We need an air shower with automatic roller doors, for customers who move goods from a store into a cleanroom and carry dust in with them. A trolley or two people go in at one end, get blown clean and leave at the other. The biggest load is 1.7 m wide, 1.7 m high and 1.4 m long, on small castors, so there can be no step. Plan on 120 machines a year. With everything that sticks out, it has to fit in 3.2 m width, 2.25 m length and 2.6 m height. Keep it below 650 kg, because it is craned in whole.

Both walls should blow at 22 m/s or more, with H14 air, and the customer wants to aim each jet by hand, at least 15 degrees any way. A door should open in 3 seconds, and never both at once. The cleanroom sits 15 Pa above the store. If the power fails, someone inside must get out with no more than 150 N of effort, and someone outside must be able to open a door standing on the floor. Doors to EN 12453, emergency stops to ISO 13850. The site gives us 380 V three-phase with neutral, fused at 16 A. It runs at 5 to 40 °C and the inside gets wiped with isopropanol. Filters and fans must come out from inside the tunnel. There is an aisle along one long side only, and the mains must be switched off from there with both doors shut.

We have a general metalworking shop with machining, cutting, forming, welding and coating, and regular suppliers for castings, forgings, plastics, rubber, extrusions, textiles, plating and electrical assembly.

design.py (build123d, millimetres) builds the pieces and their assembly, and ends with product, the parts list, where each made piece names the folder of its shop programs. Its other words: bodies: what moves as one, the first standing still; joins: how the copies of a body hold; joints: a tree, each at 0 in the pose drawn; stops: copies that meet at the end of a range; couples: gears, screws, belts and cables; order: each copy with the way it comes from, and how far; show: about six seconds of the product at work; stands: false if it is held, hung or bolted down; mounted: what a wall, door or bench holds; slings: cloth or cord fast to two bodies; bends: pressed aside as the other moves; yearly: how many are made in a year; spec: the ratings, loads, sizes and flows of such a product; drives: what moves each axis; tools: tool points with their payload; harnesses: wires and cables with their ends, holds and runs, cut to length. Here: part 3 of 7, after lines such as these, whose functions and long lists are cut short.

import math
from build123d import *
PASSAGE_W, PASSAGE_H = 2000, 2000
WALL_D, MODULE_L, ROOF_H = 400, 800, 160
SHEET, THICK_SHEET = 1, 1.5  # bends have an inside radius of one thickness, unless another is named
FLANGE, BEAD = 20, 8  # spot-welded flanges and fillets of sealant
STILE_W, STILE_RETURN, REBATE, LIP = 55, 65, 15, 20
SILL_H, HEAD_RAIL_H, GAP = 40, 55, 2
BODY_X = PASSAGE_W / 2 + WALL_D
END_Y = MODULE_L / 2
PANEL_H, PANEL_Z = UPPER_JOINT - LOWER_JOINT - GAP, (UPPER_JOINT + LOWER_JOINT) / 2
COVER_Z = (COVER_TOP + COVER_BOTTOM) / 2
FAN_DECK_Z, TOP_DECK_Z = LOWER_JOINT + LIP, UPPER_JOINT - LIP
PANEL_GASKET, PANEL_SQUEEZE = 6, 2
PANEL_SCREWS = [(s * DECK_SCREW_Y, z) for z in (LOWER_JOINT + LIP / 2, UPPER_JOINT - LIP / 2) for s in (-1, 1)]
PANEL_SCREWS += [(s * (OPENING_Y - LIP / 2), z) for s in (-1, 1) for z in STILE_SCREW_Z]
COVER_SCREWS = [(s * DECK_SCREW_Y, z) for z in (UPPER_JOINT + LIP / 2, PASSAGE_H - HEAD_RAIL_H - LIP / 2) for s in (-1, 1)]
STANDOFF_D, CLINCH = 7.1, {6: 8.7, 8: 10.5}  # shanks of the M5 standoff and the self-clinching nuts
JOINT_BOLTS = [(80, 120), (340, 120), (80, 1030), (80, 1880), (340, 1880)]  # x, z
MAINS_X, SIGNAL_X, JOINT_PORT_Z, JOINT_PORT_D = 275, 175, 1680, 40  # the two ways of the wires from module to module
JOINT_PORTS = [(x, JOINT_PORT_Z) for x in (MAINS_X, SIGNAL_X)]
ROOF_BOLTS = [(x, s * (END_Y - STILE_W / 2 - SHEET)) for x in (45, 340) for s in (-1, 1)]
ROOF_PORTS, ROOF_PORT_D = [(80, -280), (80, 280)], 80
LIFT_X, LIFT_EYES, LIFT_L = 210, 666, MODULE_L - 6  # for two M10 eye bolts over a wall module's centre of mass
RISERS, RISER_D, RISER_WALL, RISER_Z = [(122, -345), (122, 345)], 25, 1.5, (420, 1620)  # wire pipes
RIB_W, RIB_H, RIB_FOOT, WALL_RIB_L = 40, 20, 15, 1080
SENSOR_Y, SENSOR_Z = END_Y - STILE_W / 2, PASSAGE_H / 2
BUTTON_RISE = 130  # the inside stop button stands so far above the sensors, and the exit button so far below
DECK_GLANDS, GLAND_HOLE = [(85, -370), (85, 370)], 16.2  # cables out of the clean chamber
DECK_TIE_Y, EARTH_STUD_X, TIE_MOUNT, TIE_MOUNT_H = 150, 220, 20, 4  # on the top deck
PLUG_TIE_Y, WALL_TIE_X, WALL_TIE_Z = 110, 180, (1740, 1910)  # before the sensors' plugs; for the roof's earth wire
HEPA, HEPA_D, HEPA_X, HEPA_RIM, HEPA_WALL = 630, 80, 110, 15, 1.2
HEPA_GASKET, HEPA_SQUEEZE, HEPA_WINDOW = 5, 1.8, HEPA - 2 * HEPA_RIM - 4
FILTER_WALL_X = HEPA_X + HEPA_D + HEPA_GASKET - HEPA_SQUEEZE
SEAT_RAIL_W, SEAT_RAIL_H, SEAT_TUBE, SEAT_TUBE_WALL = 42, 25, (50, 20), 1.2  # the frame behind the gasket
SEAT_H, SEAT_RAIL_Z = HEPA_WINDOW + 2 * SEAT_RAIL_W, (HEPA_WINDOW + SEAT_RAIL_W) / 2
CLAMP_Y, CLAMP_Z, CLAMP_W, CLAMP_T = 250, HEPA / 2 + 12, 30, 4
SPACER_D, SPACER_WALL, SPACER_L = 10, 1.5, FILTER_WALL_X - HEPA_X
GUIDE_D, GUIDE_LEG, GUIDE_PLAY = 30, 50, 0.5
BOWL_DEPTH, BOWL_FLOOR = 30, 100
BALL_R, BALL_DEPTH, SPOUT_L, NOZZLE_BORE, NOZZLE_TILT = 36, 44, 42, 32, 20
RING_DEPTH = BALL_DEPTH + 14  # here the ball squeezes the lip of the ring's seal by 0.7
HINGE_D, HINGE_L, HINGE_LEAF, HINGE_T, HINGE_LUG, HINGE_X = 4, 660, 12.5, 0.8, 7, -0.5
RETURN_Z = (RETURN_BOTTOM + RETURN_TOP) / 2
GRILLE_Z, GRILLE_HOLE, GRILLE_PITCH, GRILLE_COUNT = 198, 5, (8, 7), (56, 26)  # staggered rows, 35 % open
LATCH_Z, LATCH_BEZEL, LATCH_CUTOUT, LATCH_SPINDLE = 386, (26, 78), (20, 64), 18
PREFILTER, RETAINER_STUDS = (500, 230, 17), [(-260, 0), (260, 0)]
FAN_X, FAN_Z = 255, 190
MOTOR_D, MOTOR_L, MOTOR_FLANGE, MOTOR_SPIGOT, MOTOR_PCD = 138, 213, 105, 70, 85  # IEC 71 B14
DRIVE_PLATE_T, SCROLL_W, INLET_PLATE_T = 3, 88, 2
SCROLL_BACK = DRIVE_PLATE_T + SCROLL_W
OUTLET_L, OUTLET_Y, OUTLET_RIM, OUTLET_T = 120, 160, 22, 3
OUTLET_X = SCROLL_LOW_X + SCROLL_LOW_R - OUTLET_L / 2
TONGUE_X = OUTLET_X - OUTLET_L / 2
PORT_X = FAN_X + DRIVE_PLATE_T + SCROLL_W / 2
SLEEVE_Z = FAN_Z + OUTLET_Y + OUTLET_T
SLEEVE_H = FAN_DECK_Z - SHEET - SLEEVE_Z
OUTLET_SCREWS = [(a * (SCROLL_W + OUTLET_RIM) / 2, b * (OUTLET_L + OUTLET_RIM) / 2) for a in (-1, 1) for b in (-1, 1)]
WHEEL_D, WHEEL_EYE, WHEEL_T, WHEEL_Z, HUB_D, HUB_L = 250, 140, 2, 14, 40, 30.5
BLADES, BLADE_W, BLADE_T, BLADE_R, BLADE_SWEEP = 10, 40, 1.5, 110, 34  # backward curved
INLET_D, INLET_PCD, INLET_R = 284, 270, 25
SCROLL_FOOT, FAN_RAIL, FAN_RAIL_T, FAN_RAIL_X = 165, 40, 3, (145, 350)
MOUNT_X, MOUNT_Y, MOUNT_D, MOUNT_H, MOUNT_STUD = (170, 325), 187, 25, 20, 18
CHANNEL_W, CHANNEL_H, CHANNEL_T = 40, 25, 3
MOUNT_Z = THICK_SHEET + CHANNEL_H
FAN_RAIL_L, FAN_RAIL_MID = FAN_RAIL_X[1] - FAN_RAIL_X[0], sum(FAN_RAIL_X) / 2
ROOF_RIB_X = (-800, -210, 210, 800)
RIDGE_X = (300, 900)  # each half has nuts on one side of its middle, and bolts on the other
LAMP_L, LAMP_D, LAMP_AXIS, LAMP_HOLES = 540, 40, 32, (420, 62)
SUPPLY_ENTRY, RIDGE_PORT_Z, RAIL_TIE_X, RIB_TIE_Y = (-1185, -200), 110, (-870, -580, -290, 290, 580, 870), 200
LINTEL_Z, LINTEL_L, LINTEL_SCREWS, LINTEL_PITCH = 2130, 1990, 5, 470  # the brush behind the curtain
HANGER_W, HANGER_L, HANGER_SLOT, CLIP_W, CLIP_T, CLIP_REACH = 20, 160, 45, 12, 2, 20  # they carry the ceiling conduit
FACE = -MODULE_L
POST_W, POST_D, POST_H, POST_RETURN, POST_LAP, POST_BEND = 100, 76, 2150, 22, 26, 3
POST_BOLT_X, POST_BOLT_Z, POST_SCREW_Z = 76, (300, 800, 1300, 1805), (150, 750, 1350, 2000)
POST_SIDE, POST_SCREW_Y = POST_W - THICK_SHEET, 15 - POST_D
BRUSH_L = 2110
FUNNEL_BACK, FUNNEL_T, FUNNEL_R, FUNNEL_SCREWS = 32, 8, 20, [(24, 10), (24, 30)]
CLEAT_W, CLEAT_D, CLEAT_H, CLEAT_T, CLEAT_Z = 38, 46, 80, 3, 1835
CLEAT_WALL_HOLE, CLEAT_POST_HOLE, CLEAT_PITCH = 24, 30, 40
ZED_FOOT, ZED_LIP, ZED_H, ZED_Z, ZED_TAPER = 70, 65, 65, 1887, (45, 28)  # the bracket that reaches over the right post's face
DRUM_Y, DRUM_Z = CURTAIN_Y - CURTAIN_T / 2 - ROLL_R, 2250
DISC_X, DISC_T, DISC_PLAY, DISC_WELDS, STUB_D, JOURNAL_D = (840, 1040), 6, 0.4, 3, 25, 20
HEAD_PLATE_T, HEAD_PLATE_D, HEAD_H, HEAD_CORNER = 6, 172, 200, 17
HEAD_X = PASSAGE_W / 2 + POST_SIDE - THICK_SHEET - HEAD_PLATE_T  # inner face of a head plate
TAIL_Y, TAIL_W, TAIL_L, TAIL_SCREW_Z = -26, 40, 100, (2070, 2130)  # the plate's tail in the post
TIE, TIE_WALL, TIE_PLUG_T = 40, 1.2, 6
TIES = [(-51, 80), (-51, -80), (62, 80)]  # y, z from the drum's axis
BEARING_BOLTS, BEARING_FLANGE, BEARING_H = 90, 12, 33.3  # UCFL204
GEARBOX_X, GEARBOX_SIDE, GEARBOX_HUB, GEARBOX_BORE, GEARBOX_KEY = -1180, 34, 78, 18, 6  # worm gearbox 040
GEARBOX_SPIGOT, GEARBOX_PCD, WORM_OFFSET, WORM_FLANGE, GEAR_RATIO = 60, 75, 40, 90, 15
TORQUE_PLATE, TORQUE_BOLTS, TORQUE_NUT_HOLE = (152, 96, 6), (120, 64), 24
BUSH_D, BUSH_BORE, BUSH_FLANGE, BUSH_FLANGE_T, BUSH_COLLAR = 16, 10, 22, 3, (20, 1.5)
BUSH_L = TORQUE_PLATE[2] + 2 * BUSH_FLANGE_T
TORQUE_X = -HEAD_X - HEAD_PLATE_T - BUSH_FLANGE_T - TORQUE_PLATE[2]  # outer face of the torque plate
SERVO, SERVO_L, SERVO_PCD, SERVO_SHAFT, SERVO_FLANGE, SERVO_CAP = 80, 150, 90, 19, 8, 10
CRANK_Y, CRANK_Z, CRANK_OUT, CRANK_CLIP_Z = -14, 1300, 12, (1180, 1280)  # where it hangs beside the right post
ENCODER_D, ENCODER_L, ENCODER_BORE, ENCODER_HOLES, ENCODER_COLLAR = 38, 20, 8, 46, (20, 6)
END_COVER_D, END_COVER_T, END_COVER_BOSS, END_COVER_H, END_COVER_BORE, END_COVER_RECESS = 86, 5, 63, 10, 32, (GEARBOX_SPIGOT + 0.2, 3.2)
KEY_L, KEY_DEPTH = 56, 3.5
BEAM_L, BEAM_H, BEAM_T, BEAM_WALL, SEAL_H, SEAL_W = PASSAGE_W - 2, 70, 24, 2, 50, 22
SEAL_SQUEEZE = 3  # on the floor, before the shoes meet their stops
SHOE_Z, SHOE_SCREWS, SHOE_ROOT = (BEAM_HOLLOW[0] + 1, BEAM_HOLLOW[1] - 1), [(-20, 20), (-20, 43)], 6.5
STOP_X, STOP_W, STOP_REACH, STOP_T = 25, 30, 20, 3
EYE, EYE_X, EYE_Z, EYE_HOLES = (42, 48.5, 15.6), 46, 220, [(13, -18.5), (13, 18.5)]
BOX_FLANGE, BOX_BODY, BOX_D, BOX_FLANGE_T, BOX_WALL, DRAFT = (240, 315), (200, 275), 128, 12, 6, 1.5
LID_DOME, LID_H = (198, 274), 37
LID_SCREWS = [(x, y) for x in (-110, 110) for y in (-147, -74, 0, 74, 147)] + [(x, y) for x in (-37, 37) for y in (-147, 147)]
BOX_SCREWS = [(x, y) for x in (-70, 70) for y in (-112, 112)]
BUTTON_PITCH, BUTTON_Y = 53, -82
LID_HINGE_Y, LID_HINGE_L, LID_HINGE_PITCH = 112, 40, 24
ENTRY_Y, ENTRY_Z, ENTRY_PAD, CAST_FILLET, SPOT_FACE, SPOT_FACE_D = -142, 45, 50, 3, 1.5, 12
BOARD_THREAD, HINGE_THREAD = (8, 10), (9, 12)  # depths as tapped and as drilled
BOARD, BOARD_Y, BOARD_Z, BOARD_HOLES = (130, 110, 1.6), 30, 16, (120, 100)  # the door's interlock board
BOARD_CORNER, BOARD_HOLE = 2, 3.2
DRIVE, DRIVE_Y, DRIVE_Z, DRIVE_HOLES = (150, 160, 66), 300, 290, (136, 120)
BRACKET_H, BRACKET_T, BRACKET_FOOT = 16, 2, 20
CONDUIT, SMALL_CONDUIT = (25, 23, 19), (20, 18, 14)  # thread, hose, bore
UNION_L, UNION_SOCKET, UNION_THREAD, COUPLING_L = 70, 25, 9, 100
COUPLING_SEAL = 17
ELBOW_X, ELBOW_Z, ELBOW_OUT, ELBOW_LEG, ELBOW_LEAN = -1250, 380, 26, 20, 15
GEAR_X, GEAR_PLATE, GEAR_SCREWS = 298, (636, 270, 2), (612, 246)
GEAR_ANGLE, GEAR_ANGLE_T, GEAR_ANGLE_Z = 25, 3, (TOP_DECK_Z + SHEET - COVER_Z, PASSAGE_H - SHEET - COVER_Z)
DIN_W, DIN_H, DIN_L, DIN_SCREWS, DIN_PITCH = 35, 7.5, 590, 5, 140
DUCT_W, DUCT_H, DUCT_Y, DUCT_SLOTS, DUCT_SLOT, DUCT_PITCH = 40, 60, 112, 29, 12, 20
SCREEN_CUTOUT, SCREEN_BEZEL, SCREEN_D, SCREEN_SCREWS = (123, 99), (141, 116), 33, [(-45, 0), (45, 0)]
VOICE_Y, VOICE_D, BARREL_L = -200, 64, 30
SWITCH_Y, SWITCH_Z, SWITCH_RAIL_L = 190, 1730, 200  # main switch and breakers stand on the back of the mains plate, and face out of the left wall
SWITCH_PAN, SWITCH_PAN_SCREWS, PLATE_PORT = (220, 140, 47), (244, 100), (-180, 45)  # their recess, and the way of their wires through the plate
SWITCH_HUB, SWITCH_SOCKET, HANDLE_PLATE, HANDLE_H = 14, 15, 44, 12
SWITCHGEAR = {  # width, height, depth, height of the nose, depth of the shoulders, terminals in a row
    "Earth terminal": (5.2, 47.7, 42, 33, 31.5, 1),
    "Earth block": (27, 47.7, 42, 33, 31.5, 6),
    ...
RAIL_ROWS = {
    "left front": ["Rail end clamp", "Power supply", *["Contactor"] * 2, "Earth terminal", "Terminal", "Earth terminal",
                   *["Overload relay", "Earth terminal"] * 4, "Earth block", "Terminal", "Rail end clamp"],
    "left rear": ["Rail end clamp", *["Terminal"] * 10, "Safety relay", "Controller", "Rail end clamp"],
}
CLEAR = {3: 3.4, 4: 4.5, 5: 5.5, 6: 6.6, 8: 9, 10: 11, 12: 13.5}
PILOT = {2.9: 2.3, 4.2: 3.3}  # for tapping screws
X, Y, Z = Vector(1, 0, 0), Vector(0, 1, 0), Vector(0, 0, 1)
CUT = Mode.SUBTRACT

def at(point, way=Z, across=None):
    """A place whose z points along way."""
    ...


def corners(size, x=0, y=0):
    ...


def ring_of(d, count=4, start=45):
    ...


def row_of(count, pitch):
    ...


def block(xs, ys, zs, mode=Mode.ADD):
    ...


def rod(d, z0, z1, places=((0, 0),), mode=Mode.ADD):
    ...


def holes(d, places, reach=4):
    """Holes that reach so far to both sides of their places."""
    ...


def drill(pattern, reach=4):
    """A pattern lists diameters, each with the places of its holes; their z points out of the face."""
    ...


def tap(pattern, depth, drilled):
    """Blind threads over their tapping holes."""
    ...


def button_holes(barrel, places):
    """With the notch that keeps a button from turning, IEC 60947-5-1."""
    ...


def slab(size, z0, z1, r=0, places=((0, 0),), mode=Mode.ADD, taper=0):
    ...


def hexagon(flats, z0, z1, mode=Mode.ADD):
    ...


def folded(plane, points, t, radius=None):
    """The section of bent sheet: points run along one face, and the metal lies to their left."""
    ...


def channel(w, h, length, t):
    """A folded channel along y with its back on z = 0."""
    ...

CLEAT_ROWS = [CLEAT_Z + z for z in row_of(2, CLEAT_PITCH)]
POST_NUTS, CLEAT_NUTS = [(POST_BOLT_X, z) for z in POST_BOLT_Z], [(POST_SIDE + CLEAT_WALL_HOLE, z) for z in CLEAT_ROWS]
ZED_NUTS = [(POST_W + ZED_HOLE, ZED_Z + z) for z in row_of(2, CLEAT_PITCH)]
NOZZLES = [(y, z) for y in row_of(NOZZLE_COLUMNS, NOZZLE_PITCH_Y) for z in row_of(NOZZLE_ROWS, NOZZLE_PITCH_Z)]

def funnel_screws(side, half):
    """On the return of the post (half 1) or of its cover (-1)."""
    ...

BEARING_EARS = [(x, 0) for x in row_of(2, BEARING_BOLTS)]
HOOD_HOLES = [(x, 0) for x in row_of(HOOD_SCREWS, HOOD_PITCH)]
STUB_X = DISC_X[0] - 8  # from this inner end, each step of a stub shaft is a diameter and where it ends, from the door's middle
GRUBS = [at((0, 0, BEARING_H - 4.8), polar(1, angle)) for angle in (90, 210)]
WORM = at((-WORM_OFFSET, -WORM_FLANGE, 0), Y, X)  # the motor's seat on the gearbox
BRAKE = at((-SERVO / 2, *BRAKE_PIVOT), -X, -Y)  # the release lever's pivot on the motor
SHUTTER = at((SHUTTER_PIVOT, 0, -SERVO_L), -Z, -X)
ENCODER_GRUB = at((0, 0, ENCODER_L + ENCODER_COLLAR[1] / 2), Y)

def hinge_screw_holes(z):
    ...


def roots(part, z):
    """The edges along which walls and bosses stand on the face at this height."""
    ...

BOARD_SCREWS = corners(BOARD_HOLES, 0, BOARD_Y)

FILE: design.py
def box_casting(stock=0):
    """Stock lies on the flange's face and on the bosses."""
    w, h = BOX_BODY
    neck = BOX_D - BOX_FLANGE_T
    with BuildPart() as piece:
        slab(BOX_BODY, 0, neck, 12, taper=-DRAFT)
        fillet(piece.edges().group_by(Axis.Z)[0], CAST_FILLET)
        slab((ENTRY_PAD + 10, 16), neck, ENTRY_Z - ENTRY_PAD / 2, 0, [(0, ENTRY_Y + 3)], taper=DRAFT)  # pad for the conduit
        end = piece.faces().sort_by_distance((w / 3, -h / 2, neck / 2))[0]
        fillet(end.edges().filter_by_position(Axis.X, -ENTRY_PAD, ENTRY_PAD).filter_by_position(Axis.Z, 10, neck - 1), CAST_FILLET)
        slab(BOX_FLANGE, BOX_D + stock, neck, 10, taper=DRAFT)
        fillet(roots(piece.part, neck), CAST_FILLET)
        slab((w - 2 * BOX_WALL, h - 2 * BOX_WALL), BOX_WALL, BOX_D + stock, 8, mode=CUT, taper=-DRAFT)
        fillet(piece.faces().filter_by(Plane.XY).sort_by_distance((0, 0, BOX_WALL))[0].edges(), CAST_FILLET)
        with Locations(*[(x, y, BOX_WALL) for x, y in BOARD_SCREWS]):
            Cone(5, 4.5, BOARD_Z + stock - BOX_WALL, align=(Align.CENTER, Align.CENTER, Align.MIN))
        fillet(roots(piece.part, BOX_WALL), CAST_FILLET)
    return piece.part


def make_control_box():
    with BuildPart() as piece:
        add(box_casting())
        block((-ENTRY_PAD, ENTRY_PAD), (ENTRY_Y - 10, ENTRY_Y), (0, ENTRY_Z + ENTRY_PAD / 2), CUT)
        tap([(3, [Pos(x, y, BOARD_Z) for x, y in BOARD_SCREWS])], *BOARD_THREAD)
        rod(6, BOX_D - BOX_FLANGE_T - 1, BOX_D, LID_SCREWS, CUT)  # tapped M6
        holes(CLEAR[6], BOX_SCREWS, 2 * BOX_WALL)
        holes(CONDUIT[0], [at((0, ENTRY_Y, ENTRY_Z), Y)], 15)  # tapped M25 x 1.5
        tap(hinge_screw_holes(BOX_D - BOX_FLANGE_T / 2), *HINGE_THREAD)
    return piece.part


def lid_casting(stock=0):
    w, h = LID_DOME
    with BuildPart() as piece:
        slab(BOX_FLANGE, -stock, BOX_FLANGE_T, 10, taper=DRAFT)
        slab(LID_DOME, BOX_FLANGE_T, LID_H, 9, taper=2 * DRAFT)
        fillet(piece.edges().group_by(Axis.Z)[-1], CAST_FILLET + 1)
        fillet(roots(piece.part, BOX_FLANGE_T), CAST_FILLET)
        slab((w - 2 * BOX_WALL - 2, h - 2 * BOX_WALL - 2), LID_H - BOX_WALL, -stock, 5, mode=CUT, taper=-2 * DRAFT)
        fillet(piece.faces().filter_by(Plane.XY).sort_by_distance((0, 0, LID_H - BOX_WALL))[0].edges(), CAST_FILLET)
    return piece.part


LID_BUTTONS = [(x, BUTTON_Y) for x in row_of(3, BUTTON_PITCH)]
LID_BUTTON_HOLES = button_holes(22, [Pos(x, y, LID_H) for x, y in LID_BUTTONS])


def make_control_lid():
    with BuildPart() as piece:
        add(lid_casting())
        holes(CLEAR[6], LID_SCREWS, BOX_FLANGE_T)
        rod(SPOT_FACE_D, BOX_FLANGE_T - SPOT_FACE, BOX_FLANGE_T + 1, LID_SCREWS, CUT)
        drill(LID_BUTTON_HOLES, 10)
        tap(hinge_screw_holes(BOX_FLANGE_T / 2), *HINGE_THREAD)
    return piece.part


LID_HINGE_SCREWS = corners((BOX_FLANGE_T, LID_HINGE_PITCH))


def make_lid_hinge():
    """Both leaves on the edges of the two flanges; it carries the lid once the screws are out."""
    with BuildPart() as piece:
        slab((2 * BOX_FLANGE_T, LID_HINGE_L), 0, 3, 2)
        rod(8, -7, 7, [at((0, 0, 4.5), Y)])
        holes(CLEAR[4], LID_HINGE_SCREWS)
    return piece.part


def make_drive_bracket():
    """A hat section whose feet (z = 0) are spot-welded to the wall."""
    y, top = DRIVE[1] / 2 + BRACKET_T, BRACKET_H - BRACKET_T
    section = [(-y - BRACKET_FOOT, 0), (-y, 0), (-y, top), (y, top), (y, 0), (y + BRACKET_FOOT, 0)]
    with BuildPart() as piece:
        extrude(folded(Plane.YZ, section, BRACKET_T), DRIVE[0] / 2, both=True)
        holes(PILOT[4.2], [(x, y, top) for x, y in corners(DRIVE_HOLES)])
    return piece.part


def make_door_drive():
    """A sealed case; all its cables come on screw-locked plugs."""
    w, h, d = DRIVE
    with BuildPart() as piece:
        slab((w, h), 0, 3, 4)
        slab((w - 28, h), 0, d, 3)
        holes(CLEAR[4], corners(DRIVE_HOLES))
    return piece.part


def make_button_tag():
    with BuildPart() as piece:
        slab((34, 16), 0, SHEET, 2, [(0, 23)])
        slab((26, 20), 0, SHEET, 0, [(0, 10)])
        rod(33, 0, SHEET)
        drill(button_holes(22, [Pos()]))
    return piece.part


def button_key(barrel, length):
    rod(3.1, -length, 0, [(0, barrel / 2 + 0.35)])


def make_push_button():
    with BuildPart() as piece:
        rod(29.5, 0, 11)
        chamfer(piece.edges().group_by(Axis.Z)[-1], 1.5)
        rod(23.5, 9, 11, mode=CUT)
        rod(22, -20, 11)
        button_key(22, 3)
    return piece.part


def make_exit_button():
    """Its face lies below its bezel, so that a passing load cannot press it."""
    with BuildPart() as piece:
        rod(22, 0, 3)
        chamfer(piece.edges().group_by(Axis.Z)[-1], 1.5)
        rod(15, 2, 3, mode=CUT)
        rod(16, -20, 0)
        button_key(16, SHEET)
    return piece.part


def mushroom(barrel, rise, key):
    with BuildPart() as piece:
        rod(30, rise - 12, rise)
        fillet(piece.edges().group_by(Axis.Z)[-1], 5)
        rod(barrel + 6, 0, rise - 16)
        rod(barrel, -20, rise - 12)
        button_key(barrel, key)
    return piece.part


def contact_block(barrel, w, h):
    """It locks on the button's barrel behind the panel."""
    with BuildPart() as piece:
        rod(barrel + 7, -8, 0)
        slab((w, h), -44, -8, 2)
        rod(barrel, -20, 0, mode=CUT)
    return piece.part


def make_presence_sensor():
    with BuildPart() as piece:
        rod(18, -42, 8)
        hexagon(24, 0, 4)
        rod(13, 7, 8, mode=CUT)
    return piece.part


def make_touch_panel():
    with BuildPart() as piece:
        slab(SCREEN_BEZEL, -4, 0, 4)
        slab((96, 56), -4, -3.5, mode=CUT)
        slab((SCREEN_CUTOUT[0] - 0.2, SCREEN_CUTOUT[1] - 0.2), 0, SCREEN_D, 1)
        rod(4, SCREEN_D - 8, SCREEN_D, SCREEN_SCREWS, CUT)
    return piece.part


def make_screen_bracket():
    """Screwed to the touch panel's back; its legs stand on the inside of the cover."""
    with BuildPart() as piece:
        channel(SCREEN_CUTOUT[0] + 12, SCREEN_D - SHEET + THICK_SHEET, 60, THICK_SHEET)
        holes(CLEAR[4], SCREEN_SCREWS)
    return piece.part


def make_gear_angle():
    """It stands between top deck and top pan, and its face on x = 0 takes the plate."""
    low, high = GEAR_ANGLE_Z
    with BuildPart() as piece:
        with BuildSketch(Plane.XY.offset(low)):
            with Locations((0, -GEAR_ANGLE / 2)):
                Rectangle(GEAR_ANGLE_T, GEAR_ANGLE, align=Align.MIN)
                Rectangle(GEAR_ANGLE, GEAR_ANGLE_T, align=Align.MIN)
        extrude(amount=high - low)
        holes(6, [at((0, 0, z), X) for z in row_of(2, GEAR_SCREWS[1])])  # tapped M6
    return piece.part


DIN_HOLES = [(x, 0) for x in row_of(DIN_SCREWS, DIN_PITCH)]
RAIL_SCREWS = DIN_HOLES + [(x, s * DUCT_Y) for s in (-1, 1) for x, _ in DIN_HOLES[::2]]
SWITCH_RAIL_HOLES = [(x, 0) for x in row_of(2, SWITCH_RAIL_L - 20)]
PLATE_THREADS = RAIL_SCREWS + [(x - SWITCH_Y, SWITCH_Z - COVER_Z) for x, _ in SWITCH_RAIL_HOLES]


def make_gear_plate():
    with BuildPart() as piece:
        slab(GEAR_PLATE, -GEAR_PLATE[2], 0, 5)
        holes(CLEAR[6], corners(GEAR_SCREWS))
        holes(4, PLATE_THREADS)  # tapped M4
        holes(JOINT_PORT_D, [PLATE_PORT])
    return piece.part


def din_rail(length, screws):
    """Top-hat rail 35 x 7.5, EN 60715."""
    with BuildPart() as piece:
        slab((length, 27), 0, DIN_H)
        slab((length, DIN_W), DIN_H - 1, DIN_H)
        slab((length, 25), 1, DIN_H, mode=CUT)
        holes(CLEAR[4], screws)
    return piece.part


def make_wire_duct():
    with BuildPart() as piece:
        slab((DIN_L, DUCT_W), 0, DUCT_H)
        slab((DIN_L, DUCT_W - 3), 1, DUCT_H, mode=CUT)
        slab((DUCT_SLOT, DUCT_W), 10, DUCT_H, 0, [(x, 0) for x in row_of(DUCT_SLOTS, DUCT_PITCH)], CUT)
        holes(CLEAR[4], DIN_HOLES[::2])
    return piece.part


def make_duct_lid():
    with BuildPart() as piece:
        slab((DIN_L, DUCT_W + 2.4), -5, 1.2)
        slab((DIN_L, DUCT_W), -5, 0, mode=CUT)
    return piece.part


def rail_device(name):
    """A unit whose spring clip grips the flanges of the rail (z = 0); the screws of its terminals lie in the two shoulders."""
    w, h, d, nose, shoulder, poles = SWITCHGEAR[name]
    with BuildPart() as piece:
        slab((w, h), -5.5, shoulder)
        slab((w, nose), shoulder, d)
        slab((w, DIN_W - 3), -5.5, 0, mode=CUT)
        slab((w, DIN_W), -1, 0, mode=CUT)
        if poles:
            slab((min(6, w / poles - 1), 5), shoulder - 4, shoulder, 0, [(x, y) for x in row_of(poles, w / poles) for y in row_of(2, (h + nose) / 2)], CUT)
        if name.endswith("breaker"):
            slab((w - 6, 8), d, d + 8, 1, [(0, 6)])  # its lever
        if name == "Isolator":
            rod(SWITCH_HUB + 0.1, d - SWITCH_SOCKET - 0.1, d, mode=CUT)
            rod(SWITCH_HUB + 4.1, d - 4.1, d, mode=CUT)
    return piece.part


def make_switch_handle():
    """It sits on the isolator's front."""
    with BuildPart() as piece:
        slab((HANDLE_PLATE,) * 2, 0, 5, 5)
        rod(HANDLE_PLATE - 2, 0, HANDLE_H)
        rod(SWITCH_HUB + 0.1, 0, HANDLE_H, mode=CUT)
    return piece.part


def make_switch_knob():
    with BuildPart() as piece:
        rod(SWITCH_HUB, -SWITCH_SOCKET, HANDLE_H)
        rod(SWITCH_HUB + 4, -4, -0.1)
        rod(HANDLE_PLATE - 4, HANDLE_H, HANDLE_H + 4)
        slab((12, HANDLE_PLATE - 4), HANDLE_H + 4, HANDLE_H + 16, 5)
        holes(6, [at((0, 11, HANDLE_H + 10), X)], 8)  # for a padlock
    return piece.part


def make_voice_unit():
    with BuildPart() as piece:
        rod(VOICE_D, 0, 16)
        chamfer(piece.edges().group_by(Axis.Z)[-1], 3)
        rod(22, -BARREL_L, 0)
        slab((36, 2), 14, 16, 0, [(0, y) for y in row_of(7, 5)], CUT)
    return piece.part


def make_interlock_board():
    with BuildPart() as piece:
        slab(BOARD, 0, BOARD[2], BOARD_CORNER)
        holes(BOARD_HOLE, corners(BOARD_HOLES))
    return piece.part


# ======== Conduits and their fittings ========

def union(size, pipe=0):
    """A conduit's end fitting: it seats on z = 0 and the hose leaves along z. With pipe, it clamps over that pipe instead."""
    thread, hose, bore = size
    with BuildPart() as piece:
        rod(hose + 3, 0, UNION_L)
        hexagon(thread + 4, 0, 7)
        hexagon(thread + 4, 12, 30)
        if pipe:
            rod(pipe + 4, -UNION_SOCKET, 0)
            rod(pipe, -UNION_SOCKET, 0, mode=CUT)
        else:
            rod(thread, -UNION_THREAD, 0)
        holes(bore, [(0, 0)], UNION_L)
        rod(hose, UNION_L - UNION_SOCKET, UNION_L, mode=CUT)
    return piece.part


def make_conduit_coupling():
    thread, hose, _ = CONDUIT
    with BuildPart() as piece:
        rod(hose + 3, -COUPLING_L / 2, COUPLING_L / 2)
        for s in (-1, 1):
            hexagon(thread + 4, s * 2, s * 18)
            rod(hose, s * (COUPLING_L / 2 - UNION_SOCKET), s * COUPLING_L / 2, mode=CUT)
        holes(COUPLING_SEAL, [(0, 0)], COUPLING_L)
    return piece.part


def make_conduit_elbow():
    """It seats on the wall at z = 0; its tapped leg points along y."""
    thread, _, bore = CONDUIT
    leg = [at((0, 0, ELBOW_OUT), Y)]
    with BuildPart() as piece:
        rod(thread + 7, 0, ELBOW_OUT + 17)
        fillet(piece.edges().group_by(Axis.Z)[-1], 8)
        rod(thread + 4, 0, ELBOW_LEG, leg)
        rod(thread, -UNION_THREAD, 0)
        rod(bore + 2, -UNION_THREAD, ELBOW_OUT + 11, mode=CUT)
        rod(bore, 0, ELBOW_LEG, leg, CUT)
        rod(thread, ELBOW_LEG - UNION_THREAD - 0.5, ELBOW_LEG, leg, CUT)
    return piece.part


def hose_path(start, end, leads, points):
    """From the floor of one socket to that of another (their z points out of them), about the first.
    It runs out of each for its lead, and rounds the corners of its route as widely as it can."""
    route = [(start.inverse() * place).position for place in (start, start * Pos(0, 0, leads[0]), *map(Pos, points), end * Pos(0, 0, leads[1]), end)]
    room = [leads[0] - UNION_SOCKET, *[(b - a).length / 2 for a, b in zip(route[1:-2], route[2:-1])], leads[1] - UNION_SOCKET]
    with BuildLine() as path:
        reached = route[0]
        for k, (before, corner, after) in enumerate(zip(route, route[1:], route[2:])):
            bend = min(room[k], room[k + 1]) - 0.5
            straight = Line(reached, corner + (before - corner).normalized() * bend)
            reached = corner + (after - corner).normalized() * bend
            TangentArc(straight @ 1, reached, tangent=straight % 1)
        Line(reached, route[-1])
    return path.wire()


def hose(size, *route):
    _, outside, bore = size
    path = hose_path(*route)
    with BuildPart() as piece:
        with BuildSketch():
            Circle(outside / 2)
            Circle(bore / 2, mode=CUT)
        sweep(path=path)
    return piece.part


def make_conduit_bracket():
    """An angle on a module's end wall; a union seats on its face at the origin."""
    reach = END_Y - SHEET - RISERS[1][1]
    with BuildPart() as piece:
        extrude(folded(Plane.YZ, [(reach, -2 * FLANGE), (reach, 0), (-CONDUIT[0], 0)], BRACKET_T), CONDUIT[0], both=True)
        holes(CONDUIT[0] + 0.4, [(0, 0)])
    return piece.part


def make_conduit_hanger():
    """Its foot (z = 0) is spot-welded under the roof; the slot takes a clip at any height."""
    with BuildPart() as piece:
        extrude(folded(Plane.YZ, [(2 * FLANGE, 0), (0, 0), (0, -HANGER_L)], THICK_SHEET), HANGER_W / 2, both=True)
        with BuildSketch(Plane.XZ):
            with Locations((0, HANGER_SLOT / 2 + 6 - HANGER_L)):
                SlotOverall(HANGER_SLOT, CLEAR[5], rotation=90)
        extrude(amount=2 * THICK_SHEET, both=True, mode=CUT)
    return piece.part


CLIP_R = CONDUIT[1] / 2 + CLIP_T


def make_conduit_clip():
    """A P-clip with its hole at the origin; the conduit runs along x."""
    eye = [at((0, -CLIP_REACH, CLIP_R), X)]
    with BuildPart() as piece:
        rod(2 * CLIP_R, -CLIP_W / 2, CLIP_W / 2, eye)
        block((-CLIP_W / 2, CLIP_W / 2), (-CLIP_REACH, CLIP_W / 2), (0, CLIP_T))
        holes(CONDUIT[1], eye, CLIP_W)
        holes(CLEAR[5], [(0, 0)])
    return piece.part


def grommet(d, t):
    """For a hole d in sheet that lies from z = 0 to t."""
    with BuildPart() as piece:
        rod(d, 0, t)
        rod(d + 5, -1.5, 0)
        rod(d + 5, t, t + 1.5)
        holes(d - 4, [(0, 0)], 10)
    return piece.part


def hole_plug(d):
    with BuildPart() as piece:
        rod(d + 4, 0, 2)
        chamfer(piece.edges().group_by(Axis.Z)[-1], 1)
        rod(d, -7, 0)
        rod(d - 3, -7, 0, mode=CUT)
    return piece.part


def make_tie_mount():
    """A self-adhesive pad with a bridge for a cable tie."""
    with BuildPart() as piece:
        slab((TIE_MOUNT, TIE_MOUNT), 0, 1.5)
        slab((10, 10), 0, TIE_MOUNT_H)
        for tunnel in ((10, 5), (5, 10)):
            slab(tunnel, 1.5, TIE_MOUNT_H - 1, mode=CUT)
    return piece.part


def gland(cable):
    with BuildPart() as piece:
        rod(21, 7, 25)
        fillet(piece.edges().group_by(Axis.Z)[-1], 3)
        rod(16, -8, 7)
        hexagon(19, 0, 3.5)
        holes(cable, [(0, 0)], 30)
    return piece.part


# ======== Standard parts ========

FLATS = {5: 8, 6: 10, 8: 13, 10: 16, 16: 20, 18: 24, 22: 28, 25: 30}


def hex_bolt(d, length):
    with BuildPart() as piece:
        hexagon(FLATS[d], 0, {5: 3.5, 6: 4, 8: 5.3, 10: 6.4}[d])
        rod(d, -length, 0)
    return piece.part


def cap_screw(d, length):
    with BuildPart() as piece:
        rod({5: 8.5, 6: 10}[d], 0, d)
        rod(d, -length, 0)
        hexagon(d - 1, d / 2, d, CUT)
    return piece.part


def round_screw(d, length):
    """Button heads from M5, pan heads below."""
    head, high = {2.9: (5.5, 2.4), 3: (5.6, 2.4), 4: (8, 3.1), 4.2: (8, 3.5), 5: (9.5, 2.75), 6: (10.5, 3.3), 8: (14, 4.4), 10: (17.5, 5.5), 12: (21, 6.6)}[d]
    with BuildPart() as piece:
        rod(head, 0, high)
        chamfer(piece.edges().group_by(Axis.Z)[-1], high * 0.55)
        rod(d, -length, 0)
        hexagon(0.6 * d, high / 3, high, CUT)
    return piece.part


def sunk_screw(d, length):
    with BuildPart() as piece:
        Cone(d / 2, 1.12 * d, 0.62 * d, align=(Align.CENTER, Align.CENTER, Align.MAX))
        rod(d, -length, 0)
        hexagon(0.6 * d, -0.4 * d, 0, CUT)
    return piece.part


def grub_screw(d, length):
    with BuildPart() as piece:
        rod(d, -length, 0)
        hexagon(d / 2, -length / 2, 0, CUT)
    return piece.part


def nut(d, high):
    with BuildPart() as piece:
        hexagon(FLATS[d], 0, high)
        rod(d, 0, high, mode=CUT)
    return piece.part


def washer(bore, d, t):
    with BuildPart() as piece:
        with BuildSketch():
            Circle(d / 2)
            Circle(bore / 2, mode=CUT)
        extrude(amount=t)
    return piece.part


def clinch_nut(d):
    body, high = {6: (11, 4), 8: (12.7, 5.5)}[d]
    with BuildPart() as piece:
        rod(body, 0, high)
        rod(CLINCH[d], -0.9, 0)
        holes(d, [(0, 0)], high)
    return piece.part


def make_knurled_nut():
    with BuildPart() as piece:
        rod(10, 0, 6.5)
        rod(20, 6.5, 11.5)
        holes(5, [(0, 0)], 12)
    return piece.part


def clinch_stud(d, length):
    """Its flush head lies in the sheet's far face, z = 0."""
    with BuildPart() as piece:
        rod(d, 0, length)
        chamfer(piece.edges().group_by(Axis.Z)[-1], 0.6)
    return piece.part


def weld_stud(d, length):
    with BuildPart() as piece:
        rod(d + 1.5, 0, 1)
        rod(d, 0, length)
    return piece.part


# ======== Where the copies stand ========

HALF_TURN = Rot(0, 0, 180)
UNITS = {
    "left front": Pos(-PASSAGE_W / 2, -END_Y, 0) * HALF_TURN,
    "left rear": Pos(-PASSAGE_W / 2, END_Y, 0) * HALF_TURN,
    "right front": Pos(PASSAGE_W / 2, -END_Y, 0),
    "right rear": Pos(PASSAGE_W / 2, END_Y, 0),
    "front": Location(),
    "rear": HALF_TURN,
}
MODULES, ENDS = list(UNITS)[:4], list(UNITS)[4:]
POWER_BAY, CONTROL_BAY = RAIL_ROWS
WITH_BOX, WITHOUT_BOX = ["left front", "right rear"], ["left rear", "right front"]
WITH_RETURN_DOOR = MODULES  # one before each fan
PLACES = {}


def fit(name, units, spots):
    """Gives each of these units a copy at each spot."""
    spots = [spots] if isinstance(spots, Location) else spots
    PLACES.setdefault(name, []).extend((unit, UNITS[unit] * spot) for unit in units for spot in spots)


def inward(x, y, z):
    """In a wall module, with z pointing away from the passage and y up."""
    return at((x, y, z), X, Y)


def outward(x, y, z):
    return at((x, y, z), -X, -Y)


def on_drum(x, way=X):
    return at((x, DRUM_Y, DRUM_Z), way, Z.cross(way))


def lifted(frame, points, z):
    return [frame * Pos(x, y, z) for x, y in points]


def inside_end(side, points):
    """On the inner face of a shell's end, with z pointing into the module."""
    return [at((x, side * (END_Y - SHEET), z), Y * -side) for x, z in points]


FLIP = Rot(180, 0, 0)
SIDES = (-1, 1)

# Cabinets
fit("Power shell", [POWER_BAY], Pos())
fit("Control shell", WITH_BOX[1:], Pos())
fit("Plain shell", WITHOUT_BOX, Pos())
STILE_UP, STILE_DOWN = Pos(0, 0, PASSAGE_H / 2), Pos(0, 0, PASSAGE_H / 2) * FLIP
fit("Sensor stile", WITH_BOX, STILE_UP)
fit("Sensor stile", WITHOUT_BOX, STILE_DOWN)

fit("Stile", ["right rear"], STILE_DOWN)
fit("Stile", ["right front"], STILE_UP)
fit("Button stile", ["left rear"], STILE_UP)
fit("Button stile", ["left front"], STILE_DOWN)
fit("Stile lip", MODULES, [STILE_DOWN, STILE_UP])
fit("Floor pan", MODULES, Pos())
fit("Fan deck", MODULES, Pos(0, 0, FAN_DECK_Z))
fit("Top deck", MODULES, Pos(0, 0, TOP_DECK_Z))
fit("Top pan", MODULES, Pos(0, 0, PASSAGE_H))
fit("Sill", MODULES, at((0, 0, SILL_H / 2), X, Z))
fit("Head rail", MODULES, at((0, 0, PASSAGE_H - HEAD_RAIL_H / 2), X, Z))
fit("Filter wall", MODULES, inward(FILTER_WALL_X, 0, PANEL_Z))
fit("Seat rail", MODULES, [inward(FILTER_WALL_X + SHEET, 0, PANEL_Z + s * SEAT_RAIL_Z) * Rot(0, 0, s * 90) for s in SIDES])
fit("Seat upright", MODULES, [Pos(FILTER_WALL_X + SHEET + SEAT_TUBE[0] / 2, y, PANEL_Z) for y in row_of(2, HEPA_WINDOW + SEAT_TUBE[1])])
fit("Wall rib", MODULES, outward(WALL_D - SHEET, 0, PANEL_Z))
fit("Riser pipe", MODULES, lifted(Pos(), RISERS, RISER_Z[0]))
fit("Base channel", MODULES, [Pos(FAN_RAIL_MID, s * MOUNT_Y, MOUNT_Z) * FLIP for s in SIDES])
fit("Lifting bar", MODULES, at((LIFT_X, 0, PASSAGE_H - SHEET), -Z, Y))
fit("Chamber sealant", MODULES, Pos(0, 0, FAN_DECK_Z))
fit("Deck sealant", MODULES, [Pos(0, 0, FAN_DECK_Z), Pos(0, 0, TOP_DECK_Z) * FLIP])
fit("Panel standoff", MODULES, [outward(REBATE + SHEET, y, z) for y, z in PANEL_SCREWS + COVER_SCREWS])
fit("Roof grommet", MODULES, lifted(Pos(), ROOF_PORTS, PASSAGE_H - SHEET))
fit("Joint bolt", WITH_BOX, inside_end(-1, JOINT_BOLTS))
fit("Joint nut", WITHOUT_BOX, inside_end(1, JOINT_BOLTS))
fit("Joint grommet", WITH_BOX, [at((x, -SHEET - END_Y, z), Y) for x, z in JOINT_PORTS])
for some, side in ((WITH_BOX, 1), (WITHOUT_BOX, -1)):
    corner = Pos(LIFT_X, side * LIFT_EYES / 2, PASSAGE_H)
    fit("Lifting post", some, corner)
    fit("Lifting post bolt", some, corner * Pos(0, 0, -SHEET - CHANNEL_T) * FLIP)
    fit("Lifting post screw", some, corner * Pos(0, 0, ROOF_H))

# HEPA filters
FILTER = inward(HEPA_X, 0, PANEL_Z)
CLAMPS = corners((2 * CLAMP_Y, 2 * CLAMP_Z))
fit("HEPA pack", MODULES, FILTER)
fit("HEPA bar", MODULES, [FILTER * Rot(0, 0, a) * Pos(0, -HEPA / 2, 0) for a in range(0, 360, 90)])
fit("HEPA gasket", MODULES, FILTER * Pos(0, 0, HEPA_D - HEPA_SQUEEZE / 2))
fit("Filter guide", MODULES, [inward(FILTER_WALL_X - GUIDE_D, 0, PANEL_Z) * Rot(0, 0, a) for a in (0, 180)])
fit("Filter clamp", MODULES, [FILTER * Pos(x, y, 0) * Rot(0, 0, 0 if y > 0 else 180) for x, y in CLAMPS])
fit("Clamp screw", MODULES, [p * FLIP for p in lifted(FILTER, CLAMPS, -CLAMP_T)])
fit("Clamp spacer", MODULES, lifted(FILTER, CLAMPS, 0))
fit("Clamp nut", MODULES, lifted(FILTER, CLAMPS, SPACER_L + SHEET + THICK_SHEET))

# Nozzle panels and covers
PANEL = inward(0, 0, PANEL_Z)
fit("Nozzle panel", MODULES, PANEL)
fit("Panel gasket", MODULES, PANEL * Pos(0, 0, REBATE - PANEL_GASKET))
fit("Panel screw", MODULES, [outward(0, y, z) for y, z in PANEL_SCREWS])
fit("Nozzle bowl", MODULES, lifted(PANEL, NOZZLES, 0))
fit("Nozzle ball", MODULES, lifted(PANEL, NOZZLES, BALL_DEPTH))
fit("Nozzle seal", MODULES, lifted(PANEL, NOZZLES, RING_DEPTH))
fit("Nozzle ring", MODULES, lifted(PANEL, NOZZLES, BOWL_DEPTH))
fit("Screen cover", [CONTROL_BAY], inward(0, 0, COVER_Z))
fit("Touch panel", [CONTROL_BAY], inward(0, 0, COVER_Z))
SCREEN_BACK = outward(SCREEN_D + THICK_SHEET, 0, COVER_Z)
fit("Screen bracket", [CONTROL_BAY], SCREEN_BACK)
fit("Screen screw", [CONTROL_BAY], [p * FLIP for p in lifted(SCREEN_BACK, SCREEN_SCREWS, 0)])
fit("Voice unit", [CONTROL_BAY], outward(0, VOICE_Y, COVER_Z))
fit("Panel nut", [CONTROL_BAY], inward(SHEET, VOICE_Y, COVER_Z))
fit("Upper cover", [POWER_BAY, *MODULES[2:]], inward(0, 0, COVER_Z))
fit("Cover screw", MODULES, [outward(0, y, z) for y, z in COVER_SCREWS])
DECK = Pos(0, 0, TOP_DECK_Z + SHEET)
for some, side in ((WITH_BOX, 1), (WITHOUT_BOX, -1)):
    at_joint, at_door = lifted(DECK, DECK_GLANDS, 0)[::side]
    fit("Presence sensor", some, outward(0, side * SENSOR_Y, SENSOR_Z))
    fit("Sensor nut", some, inward(SHEET, side * SENSOR_Y, SENSOR_Z))
    fit("Plug tie mount", some, DECK * Pos(DECK_GLANDS[0][0], side * PLUG_TIE_Y))
    for u in some:
        entries = [at_door, at_joint] if u in RAIL_ROWS else [at_door]
        fit("Deck gland", [u], entries)
        fit("Gland nut", [u], [spot * Pos(0, 0, -SHEET) * FLIP for spot in entries])
        fit("Deck plug", [u], [] if u in RAIL_ROWS else at_joint)
STOP_Z, EXIT_Z = SENSOR_Z + BUTTON_RISE, SENSOR_Z - BUTTON_RISE
fit("Inside stop button", [CONTROL_BAY], outward(0, SENSOR_Y, STOP_Z))
fit("Inside stop contacts", [CONTROL_BAY], outward(SHEET, SENSOR_Y, STOP_Z))
fit("Exit button", [POWER_BAY], outward(0, -SENSOR_Y, EXIT_Z) * HALF_TURN)
fit("Exit contacts", [POWER_BAY], outward(SHEET, -SENSOR_Y, EXIT_Z) * HALF_TURN)
fit("Riser plug", WITHOUT_BOX, Pos(*RISERS[1], RISER_Z[1]))

# Return doors
HINGE, SPINDLE, GRILLE = (HINGE_X, 0, SILL_H + HINGE_D / 2), (0, 0, LATCH_Z + LATCH_SPINDLE), inward(SHEET, 0, GRILLE_Z)
fit("Return door", WITH_RETURN_DOOR, inward(0, 0, RETURN_Z))
fit("Hinge sill leaf", WITH_RETURN_DOOR, Pos(HINGE))
fit("Hinge door leaf", WITH_RETURN_DOOR, Pos(HINGE))
fit("Latch housing", WITH_RETURN_DOOR, inward(0, 0, LATCH_Z))
fit("Latch lever", WITH_RETURN_DOOR, inward(*SPINDLE))
fit("Latch tongue", WITH_RETURN_DOOR, inward(*SPINDLE))
fit("Prefilter", WITH_RETURN_DOOR, GRILLE)
fit("Prefilter retainer", WITH_RETURN_DOOR, GRILLE * Pos(0, 0, PREFILTER[2]))
fit("Retainer stud", WITH_RETURN_DOOR, lifted(GRILLE, RETAINER_STUDS, -SHEET))
fit("Retainer nut", WITH_RETURN_DOOR, lifted(GRILLE, RETAINER_STUDS, PREFILTER[2] + THICK_SHEET))

# Fans
FAN, OUTLET = inward(FAN_X, 0, FAN_Z), Pos(PORT_X, OUTLET_X, SLEEVE_Z)
INLET = FAN * Pos(0, 0, SCROLL_BACK + INLET_PLATE_T)
MOUNTS = [(x, s * MOUNT_Y) for x in MOUNT_X for s in SIDES]
fit("Fan motor", MODULES, FAN)
fit("Fan motor cowl", MODULES, FAN * Pos(0, 0, -MOTOR_L))
fit("Fan motor shaft", MODULES, FAN)
fit("Fan motor bolt", MODULES, lifted(FAN, ring_of(MOTOR_PCD), DRIVE_PLATE_T))
fit("Scroll drive plate", MODULES, FAN)
fit("Scroll wrap", MODULES, FAN * Pos(0, 0, DRIVE_PLATE_T))
fit("Scroll tongue", MODULES, FAN * at((TONGUE_X, OUTLET_Y, DRIVE_PLATE_T), -X, -Y))
fit("Scroll inlet plate", MODULES, FAN * Pos(0, 0, SCROLL_BACK))
fit("Outlet flange", MODULES, OUTLET)
fit("Outlet sleeve", MODULES, OUTLET)
fit("Sleeve bolt", MODULES, lifted(OUTLET, OUTLET_SCREWS, OUTLET_T) + lifted(OUTLET, OUTLET_SCREWS, SLEEVE_H + SHEET))
fit("Fan rail", MODULES, [at((FAN_RAIL_MID, s * SCROLL_FOOT, MOUNT_Z + MOUNT_H), Z, X * s) for s in SIDES])
fit("Fan mount", MODULES, lifted(Pos(), MOUNTS, MOUNT_Z))
fit("Mount nut", MODULES, lifted(Pos(), MOUNTS, MOUNT_Z + MOUNT_H + FAN_RAIL_T))
fit("Wheel hub", MODULES, FAN * Rot(0, 0, 90))
fit("Wheel disc", MODULES, FAN * Pos(0, 0, WHEEL_Z))
fit("Wheel blade", MODULES, [FAN * Pos(0, 0, WHEEL_Z + WHEEL_T) * Rot(0, 0, 360 * k / BLADES) for k in range(BLADES)])
fit("Wheel shroud", MODULES, FAN * Pos(0, 0, WHEEL_Z + WHEEL_T + BLADE_W))
fit("Wheel washer", MODULES, FAN * Pos(0, 0, HUB_L))
fit("Wheel screw", MODULES, FAN * Pos(0, 0, HUB_L + WHEEL_T))
fit("Inlet cone", MODULES, INLET)
fit("Inlet guard", MODULES, INLET * Pos(0, 0, SHEET))
fit("Inlet screw", MODULES, lifted(INLET, ring_of(INLET_PCD), 2 * SHEET))

# Roof
ROOF = Pos(0, -END_Y, PASSAGE_H)
LAMP = ROOF * Pos(0, 0, ROOF_H - SHEET - RIB_H) * FLIP
ROOF_SEATS = [(s * (PASSAGE_W / 2 + x), y) for s in SIDES for x, y in ROOF_BOLTS]
fit("Roof pan", ENDS, ROOF)
fit("Roof cap", ENDS, [ROOF * at((s * BODY_X, 0, (ROOF_H - SHEET) / 2), X * -s, Y) for s in SIDES])
fit("Roof rail", ENDS, [ROOF * Pos(0, s * (END_Y - SHEET - STILE_W / 2), 0) for s in SIDES])
fit("Cross bar", ENDS, ROOF)
fit("Roof rib", ENDS, [ROOF * Pos(x, 0, ROOF_H - SHEET) * FLIP for x in ROOF_RIB_X])
fit("Roof nut", ENDS, lifted(ROOF, ROOF_SEATS, SHEET))
fit("Roof bolt", ENDS, [p * FLIP for p in lifted(ROOF, ROOF_SEATS, -SHEET)])
for kind, s in zip(("Ridge bolt", "Ridge nut"), SIDES):
    fit(kind, ENDS, [ROOF * spot for spot in inside_end(1, [(s * x, ROOF_H / 2) for x in RIDGE_X])])
fit("Lamp", ENDS, LAMP)
fit("Lamp screw", ENDS, lifted(LAMP, corners(LAMP_HOLES), 2))
SUPPLY = ROOF * Pos(*SUPPLY_ENTRY, ROOF_H)
fit("Roof plug", ["rear"], SUPPLY)
fit("Joint grommet", ["front"], at((0, -SHEET, PASSAGE_H + RIDGE_PORT_Z), Y))
LINTEL = at((0, FACE, LINTEL_Z), -Y, X)
fit("Lintel brush", ENDS, LINTEL)
fit("Lintel screw", ENDS, [LINTEL * Pos(x, 0, 2) for x in row_of(LINTEL_SCREWS, LINTEL_PITCH)])

# Door posts
for some, side, nuts in ((WITH_BOX, 1, CLEAT_NUTS), (WITHOUT_BOX, -1, ZED_NUTS)):
    fit("Post nut", some, inside_end(side, POST_NUTS))
    fit("Cleat nut", some, inside_end(side, nuts))
CLEAT_X = -PASSAGE_W / 2 - POST_SIDE
fit("Post cleat", ENDS, at((CLEAT_X, FACE, CLEAT_Z), -Z, -X))
fit("Post bracket", ENDS, Pos(PASSAGE_W / 2 + POST_W, FACE, ZED_Z))
fit("Cleat bolt", ENDS, [at((CLEAT_X - CLEAT_WALL_HOLE, FACE - CLEAT_T, z), -Y) for z in CLEAT_ROWS])
fit("Cleat bolt", ENDS, [at((CLEAT_X - CLEAT_T, FACE - CLEAT_POST_HOLE, z), -X) for z in CLEAT_ROWS])
fit("Cleat nut", ENDS, [at((CLEAT_X + THICK_SHEET, FACE - CLEAT_POST_HOLE, z), X) for z in CLEAT_ROWS])
fit("Bracket bolt", ENDS, [at((PASSAGE_W / 2 + x, FACE - CLEAT_T, z), -Y) for x, z in ZED_NUTS])
for s, hand in zip(SIDES, ("Left", "Right")):
    foot = Pos(s * PASSAGE_W / 2, FACE, 0)
    eye = foot * at((s * EYE_X, -POST_D, EYE_Z), -Y, X * s)
    fit(f"{hand} post", ENDS, foot)
    fit(f"{hand} post cover", ENDS, foot)
    fit("Door stop", ENDS, foot * Pos(s * STOP_X, -THICK_SHEET, SEAL_H - SEAL_SQUEEZE + SHOE_Z[0]))
    fit("Door stop", ENDS, foot * Pos(s * STOP_X, -THICK_SHEET, PASSAGE_H + SEAL_H + SHOE_Z[1]) * Rot(0, 180, 0))
    fit("Post bolt", ENDS, [foot * at((s * POST_BOLT_X, -THICK_SHEET, z), -Y) for z in POST_BOLT_Z])
    fit("Post screw", ENDS, [foot * at((s * POST_W, POST_SCREW_Y, z), X * s) for z in POST_SCREW_Z])
    fit("Inner brush", ENDS, foot * at((0, -POST_D / 2, BRUSH_L / 2), Z * s, X * s))
    fit("Outer brush", ENDS, foot * at((0, -POST_D / 2, BRUSH_L / 2), Z * -s, X * s))
    for half in SIDES:
        fit("Entry guide", ENDS, foot * at((s * (THICK_SHEET + FUNNEL_T / 2), -POST_D / 2, BRUSH_L), X * half, Y * half))
        fit("Guide screw", ENDS, [foot * screw for screw in funnel_screws(s, half)])
    fit("Door eye" if s < 0 else "Eye reflector", ENDS, eye)
    fit("Eye screw", ENDS, lifted(eye, EYE_HOLES, EYE[2]))
    fit("Tail screw", ENDS, [foot * at((s * POST_SIDE, TAIL_Y, z), X * s) for z in TAIL_SCREW_Z])
CRANK_CLIPS = [at((PASSAGE_W / 2 + POST_SIDE, FACE + CRANK_Y, z), X, Y) for z in CRANK_CLIP_Z]
fit("Crank clip", ENDS, CRANK_CLIPS)
fit("Crank clip screw", ENDS, [clip * Pos(0, 0, 2) for clip in CRANK_CLIPS])
fit("Hand crank", ENDS, at((PASSAGE_W / 2 + POST_SIDE + CRANK_OUT, FACE + CRANK_Y, CRANK_Z), Z, -Y))

# Door heads
for s in SIDES:
    seat = on_drum(s * HEAD_X, X * -s)
    fit("Bearing housing", ENDS, seat)
    fit("Bearing ring", ENDS, seat)
    fit("Bearing grub screw", ENDS, [seat * grub * Pos(0, 0, JOURNAL_D / 2 + 5) for grub in GRUBS])
    fit("Bearing bolt", ENDS, lifted(seat, BEARING_EARS, BEARING_FLANGE))
    fit("Bearing nut", ENDS, [p * FLIP * Rot(0, 0, 30) for p in lifted(seat, BEARING_EARS, -HEAD_PLATE_T)])
    fit("Tie plug", ENDS, [at((s * HEAD_X, DRUM_Y + y, DRUM_Z + z), X * s, Y) for y, z in TIES])
    fit("Tie screw", ENDS, [at((s * (HEAD_X + HEAD_PLATE_T), DRUM_Y + y, DRUM_Z + z), X * s) for y, z in TIES])
    fit("Drum disc", ENDS, [on_drum(s * x, X * s) for x in DISC_X])
GEARBOX, FREE_SIDE = on_drum(GEARBOX_X), on_drum(GEARBOX_X - GEARBOX_SIDE, -X)
BUSHES = lifted(on_drum(-HEAD_X - HEAD_PLATE_T, -X), corners(TORQUE_BOLTS), 0)
fit("Drive head plate", ENDS, on_drum(-HEAD_X - HEAD_PLATE_T))
fit("Idle head plate", ENDS, on_drum(HEAD_X))
fit("Tie tube", ENDS, lifted(on_drum(0), TIES, 0))
HOODS = [Pos(0, DRUM_Y + y, DRUM_Z + z + TIE / 2) * turn for (y, z), turn in zip(TIES[::2], (Pos(), HALF_TURN))]
fit("Roll hood", ENDS, HOODS)
fit("Hood screw", ENDS, [spot for hood in HOODS for spot in lifted(hood, HOOD_HOLES, SHEET)])
fit("Drive stub", ENDS, on_drum(-STUB_X, -X))
fit("Idle stub", ENDS, on_drum(STUB_X))
fit("Drum key", ENDS, Pos(GEARBOX_X, DRUM_Y, DRUM_Z + GEARBOX_BORE / 2 - KEY_DEPTH))
fit("Gearbox mount", ENDS, GEARBOX * Pos(0, 0, GEARBOX_SIDE))
fit("Torque plate", ENDS, on_drum(TORQUE_X))
fit("Torque bush", ENDS, BUSHES)
fit("Bush sleeve", ENDS, BUSHES)
fit("Torque bolt", ENDS, [bush * Pos(0, 0, BUSH_L + BUSH_COLLAR[1]) for bush in BUSHES])
fit("Gearbox screw", ENDS, lifted(on_drum(TORQUE_X), ring_of(GEARBOX_PCD), TORQUE_PLATE[2]))
fit("Gearbox housing", ENDS, GEARBOX)
fit("Gearbox wheel", ENDS, GEARBOX)
fit("Gearbox worm", ENDS, GEARBOX * WORM)
fit("Door motor", ENDS, GEARBOX * WORM)
fit("Door motor shaft", ENDS, GEARBOX * WORM)
fit("Brake lever", ENDS, GEARBOX * WORM * BRAKE)
fit("Crank shutter", ENDS, GEARBOX * WORM * SHUTTER)
fit("Door motor screw", ENDS, [p * FLIP for p in lifted(GEARBOX * WORM, ring_of(SERVO_PCD), -SERVO_FLANGE)])
fit("End cover", ENDS, FREE_SIDE)
fit("End cover screw", ENDS, lifted(FREE_SIDE, ring_of(GEARBOX_PCD), END_COVER_T))
fit("Encoder", ENDS, FREE_SIDE * Pos(0, 0, END_COVER_H))
fit("Encoder hub", ENDS, FREE_SIDE * Pos(0, 0, END_COVER_H))
fit("Encoder screw", ENDS, lifted(FREE_SIDE, ring_of(ENCODER_HOLES, 2, 0), END_COVER_H + 1))
fit("Encoder grub screw", ENDS, FREE_SIDE * Pos(0, 0, END_COVER_H) * ENCODER_GRUB * Pos(0, 0, ENCODER_COLLAR[0] / 2))
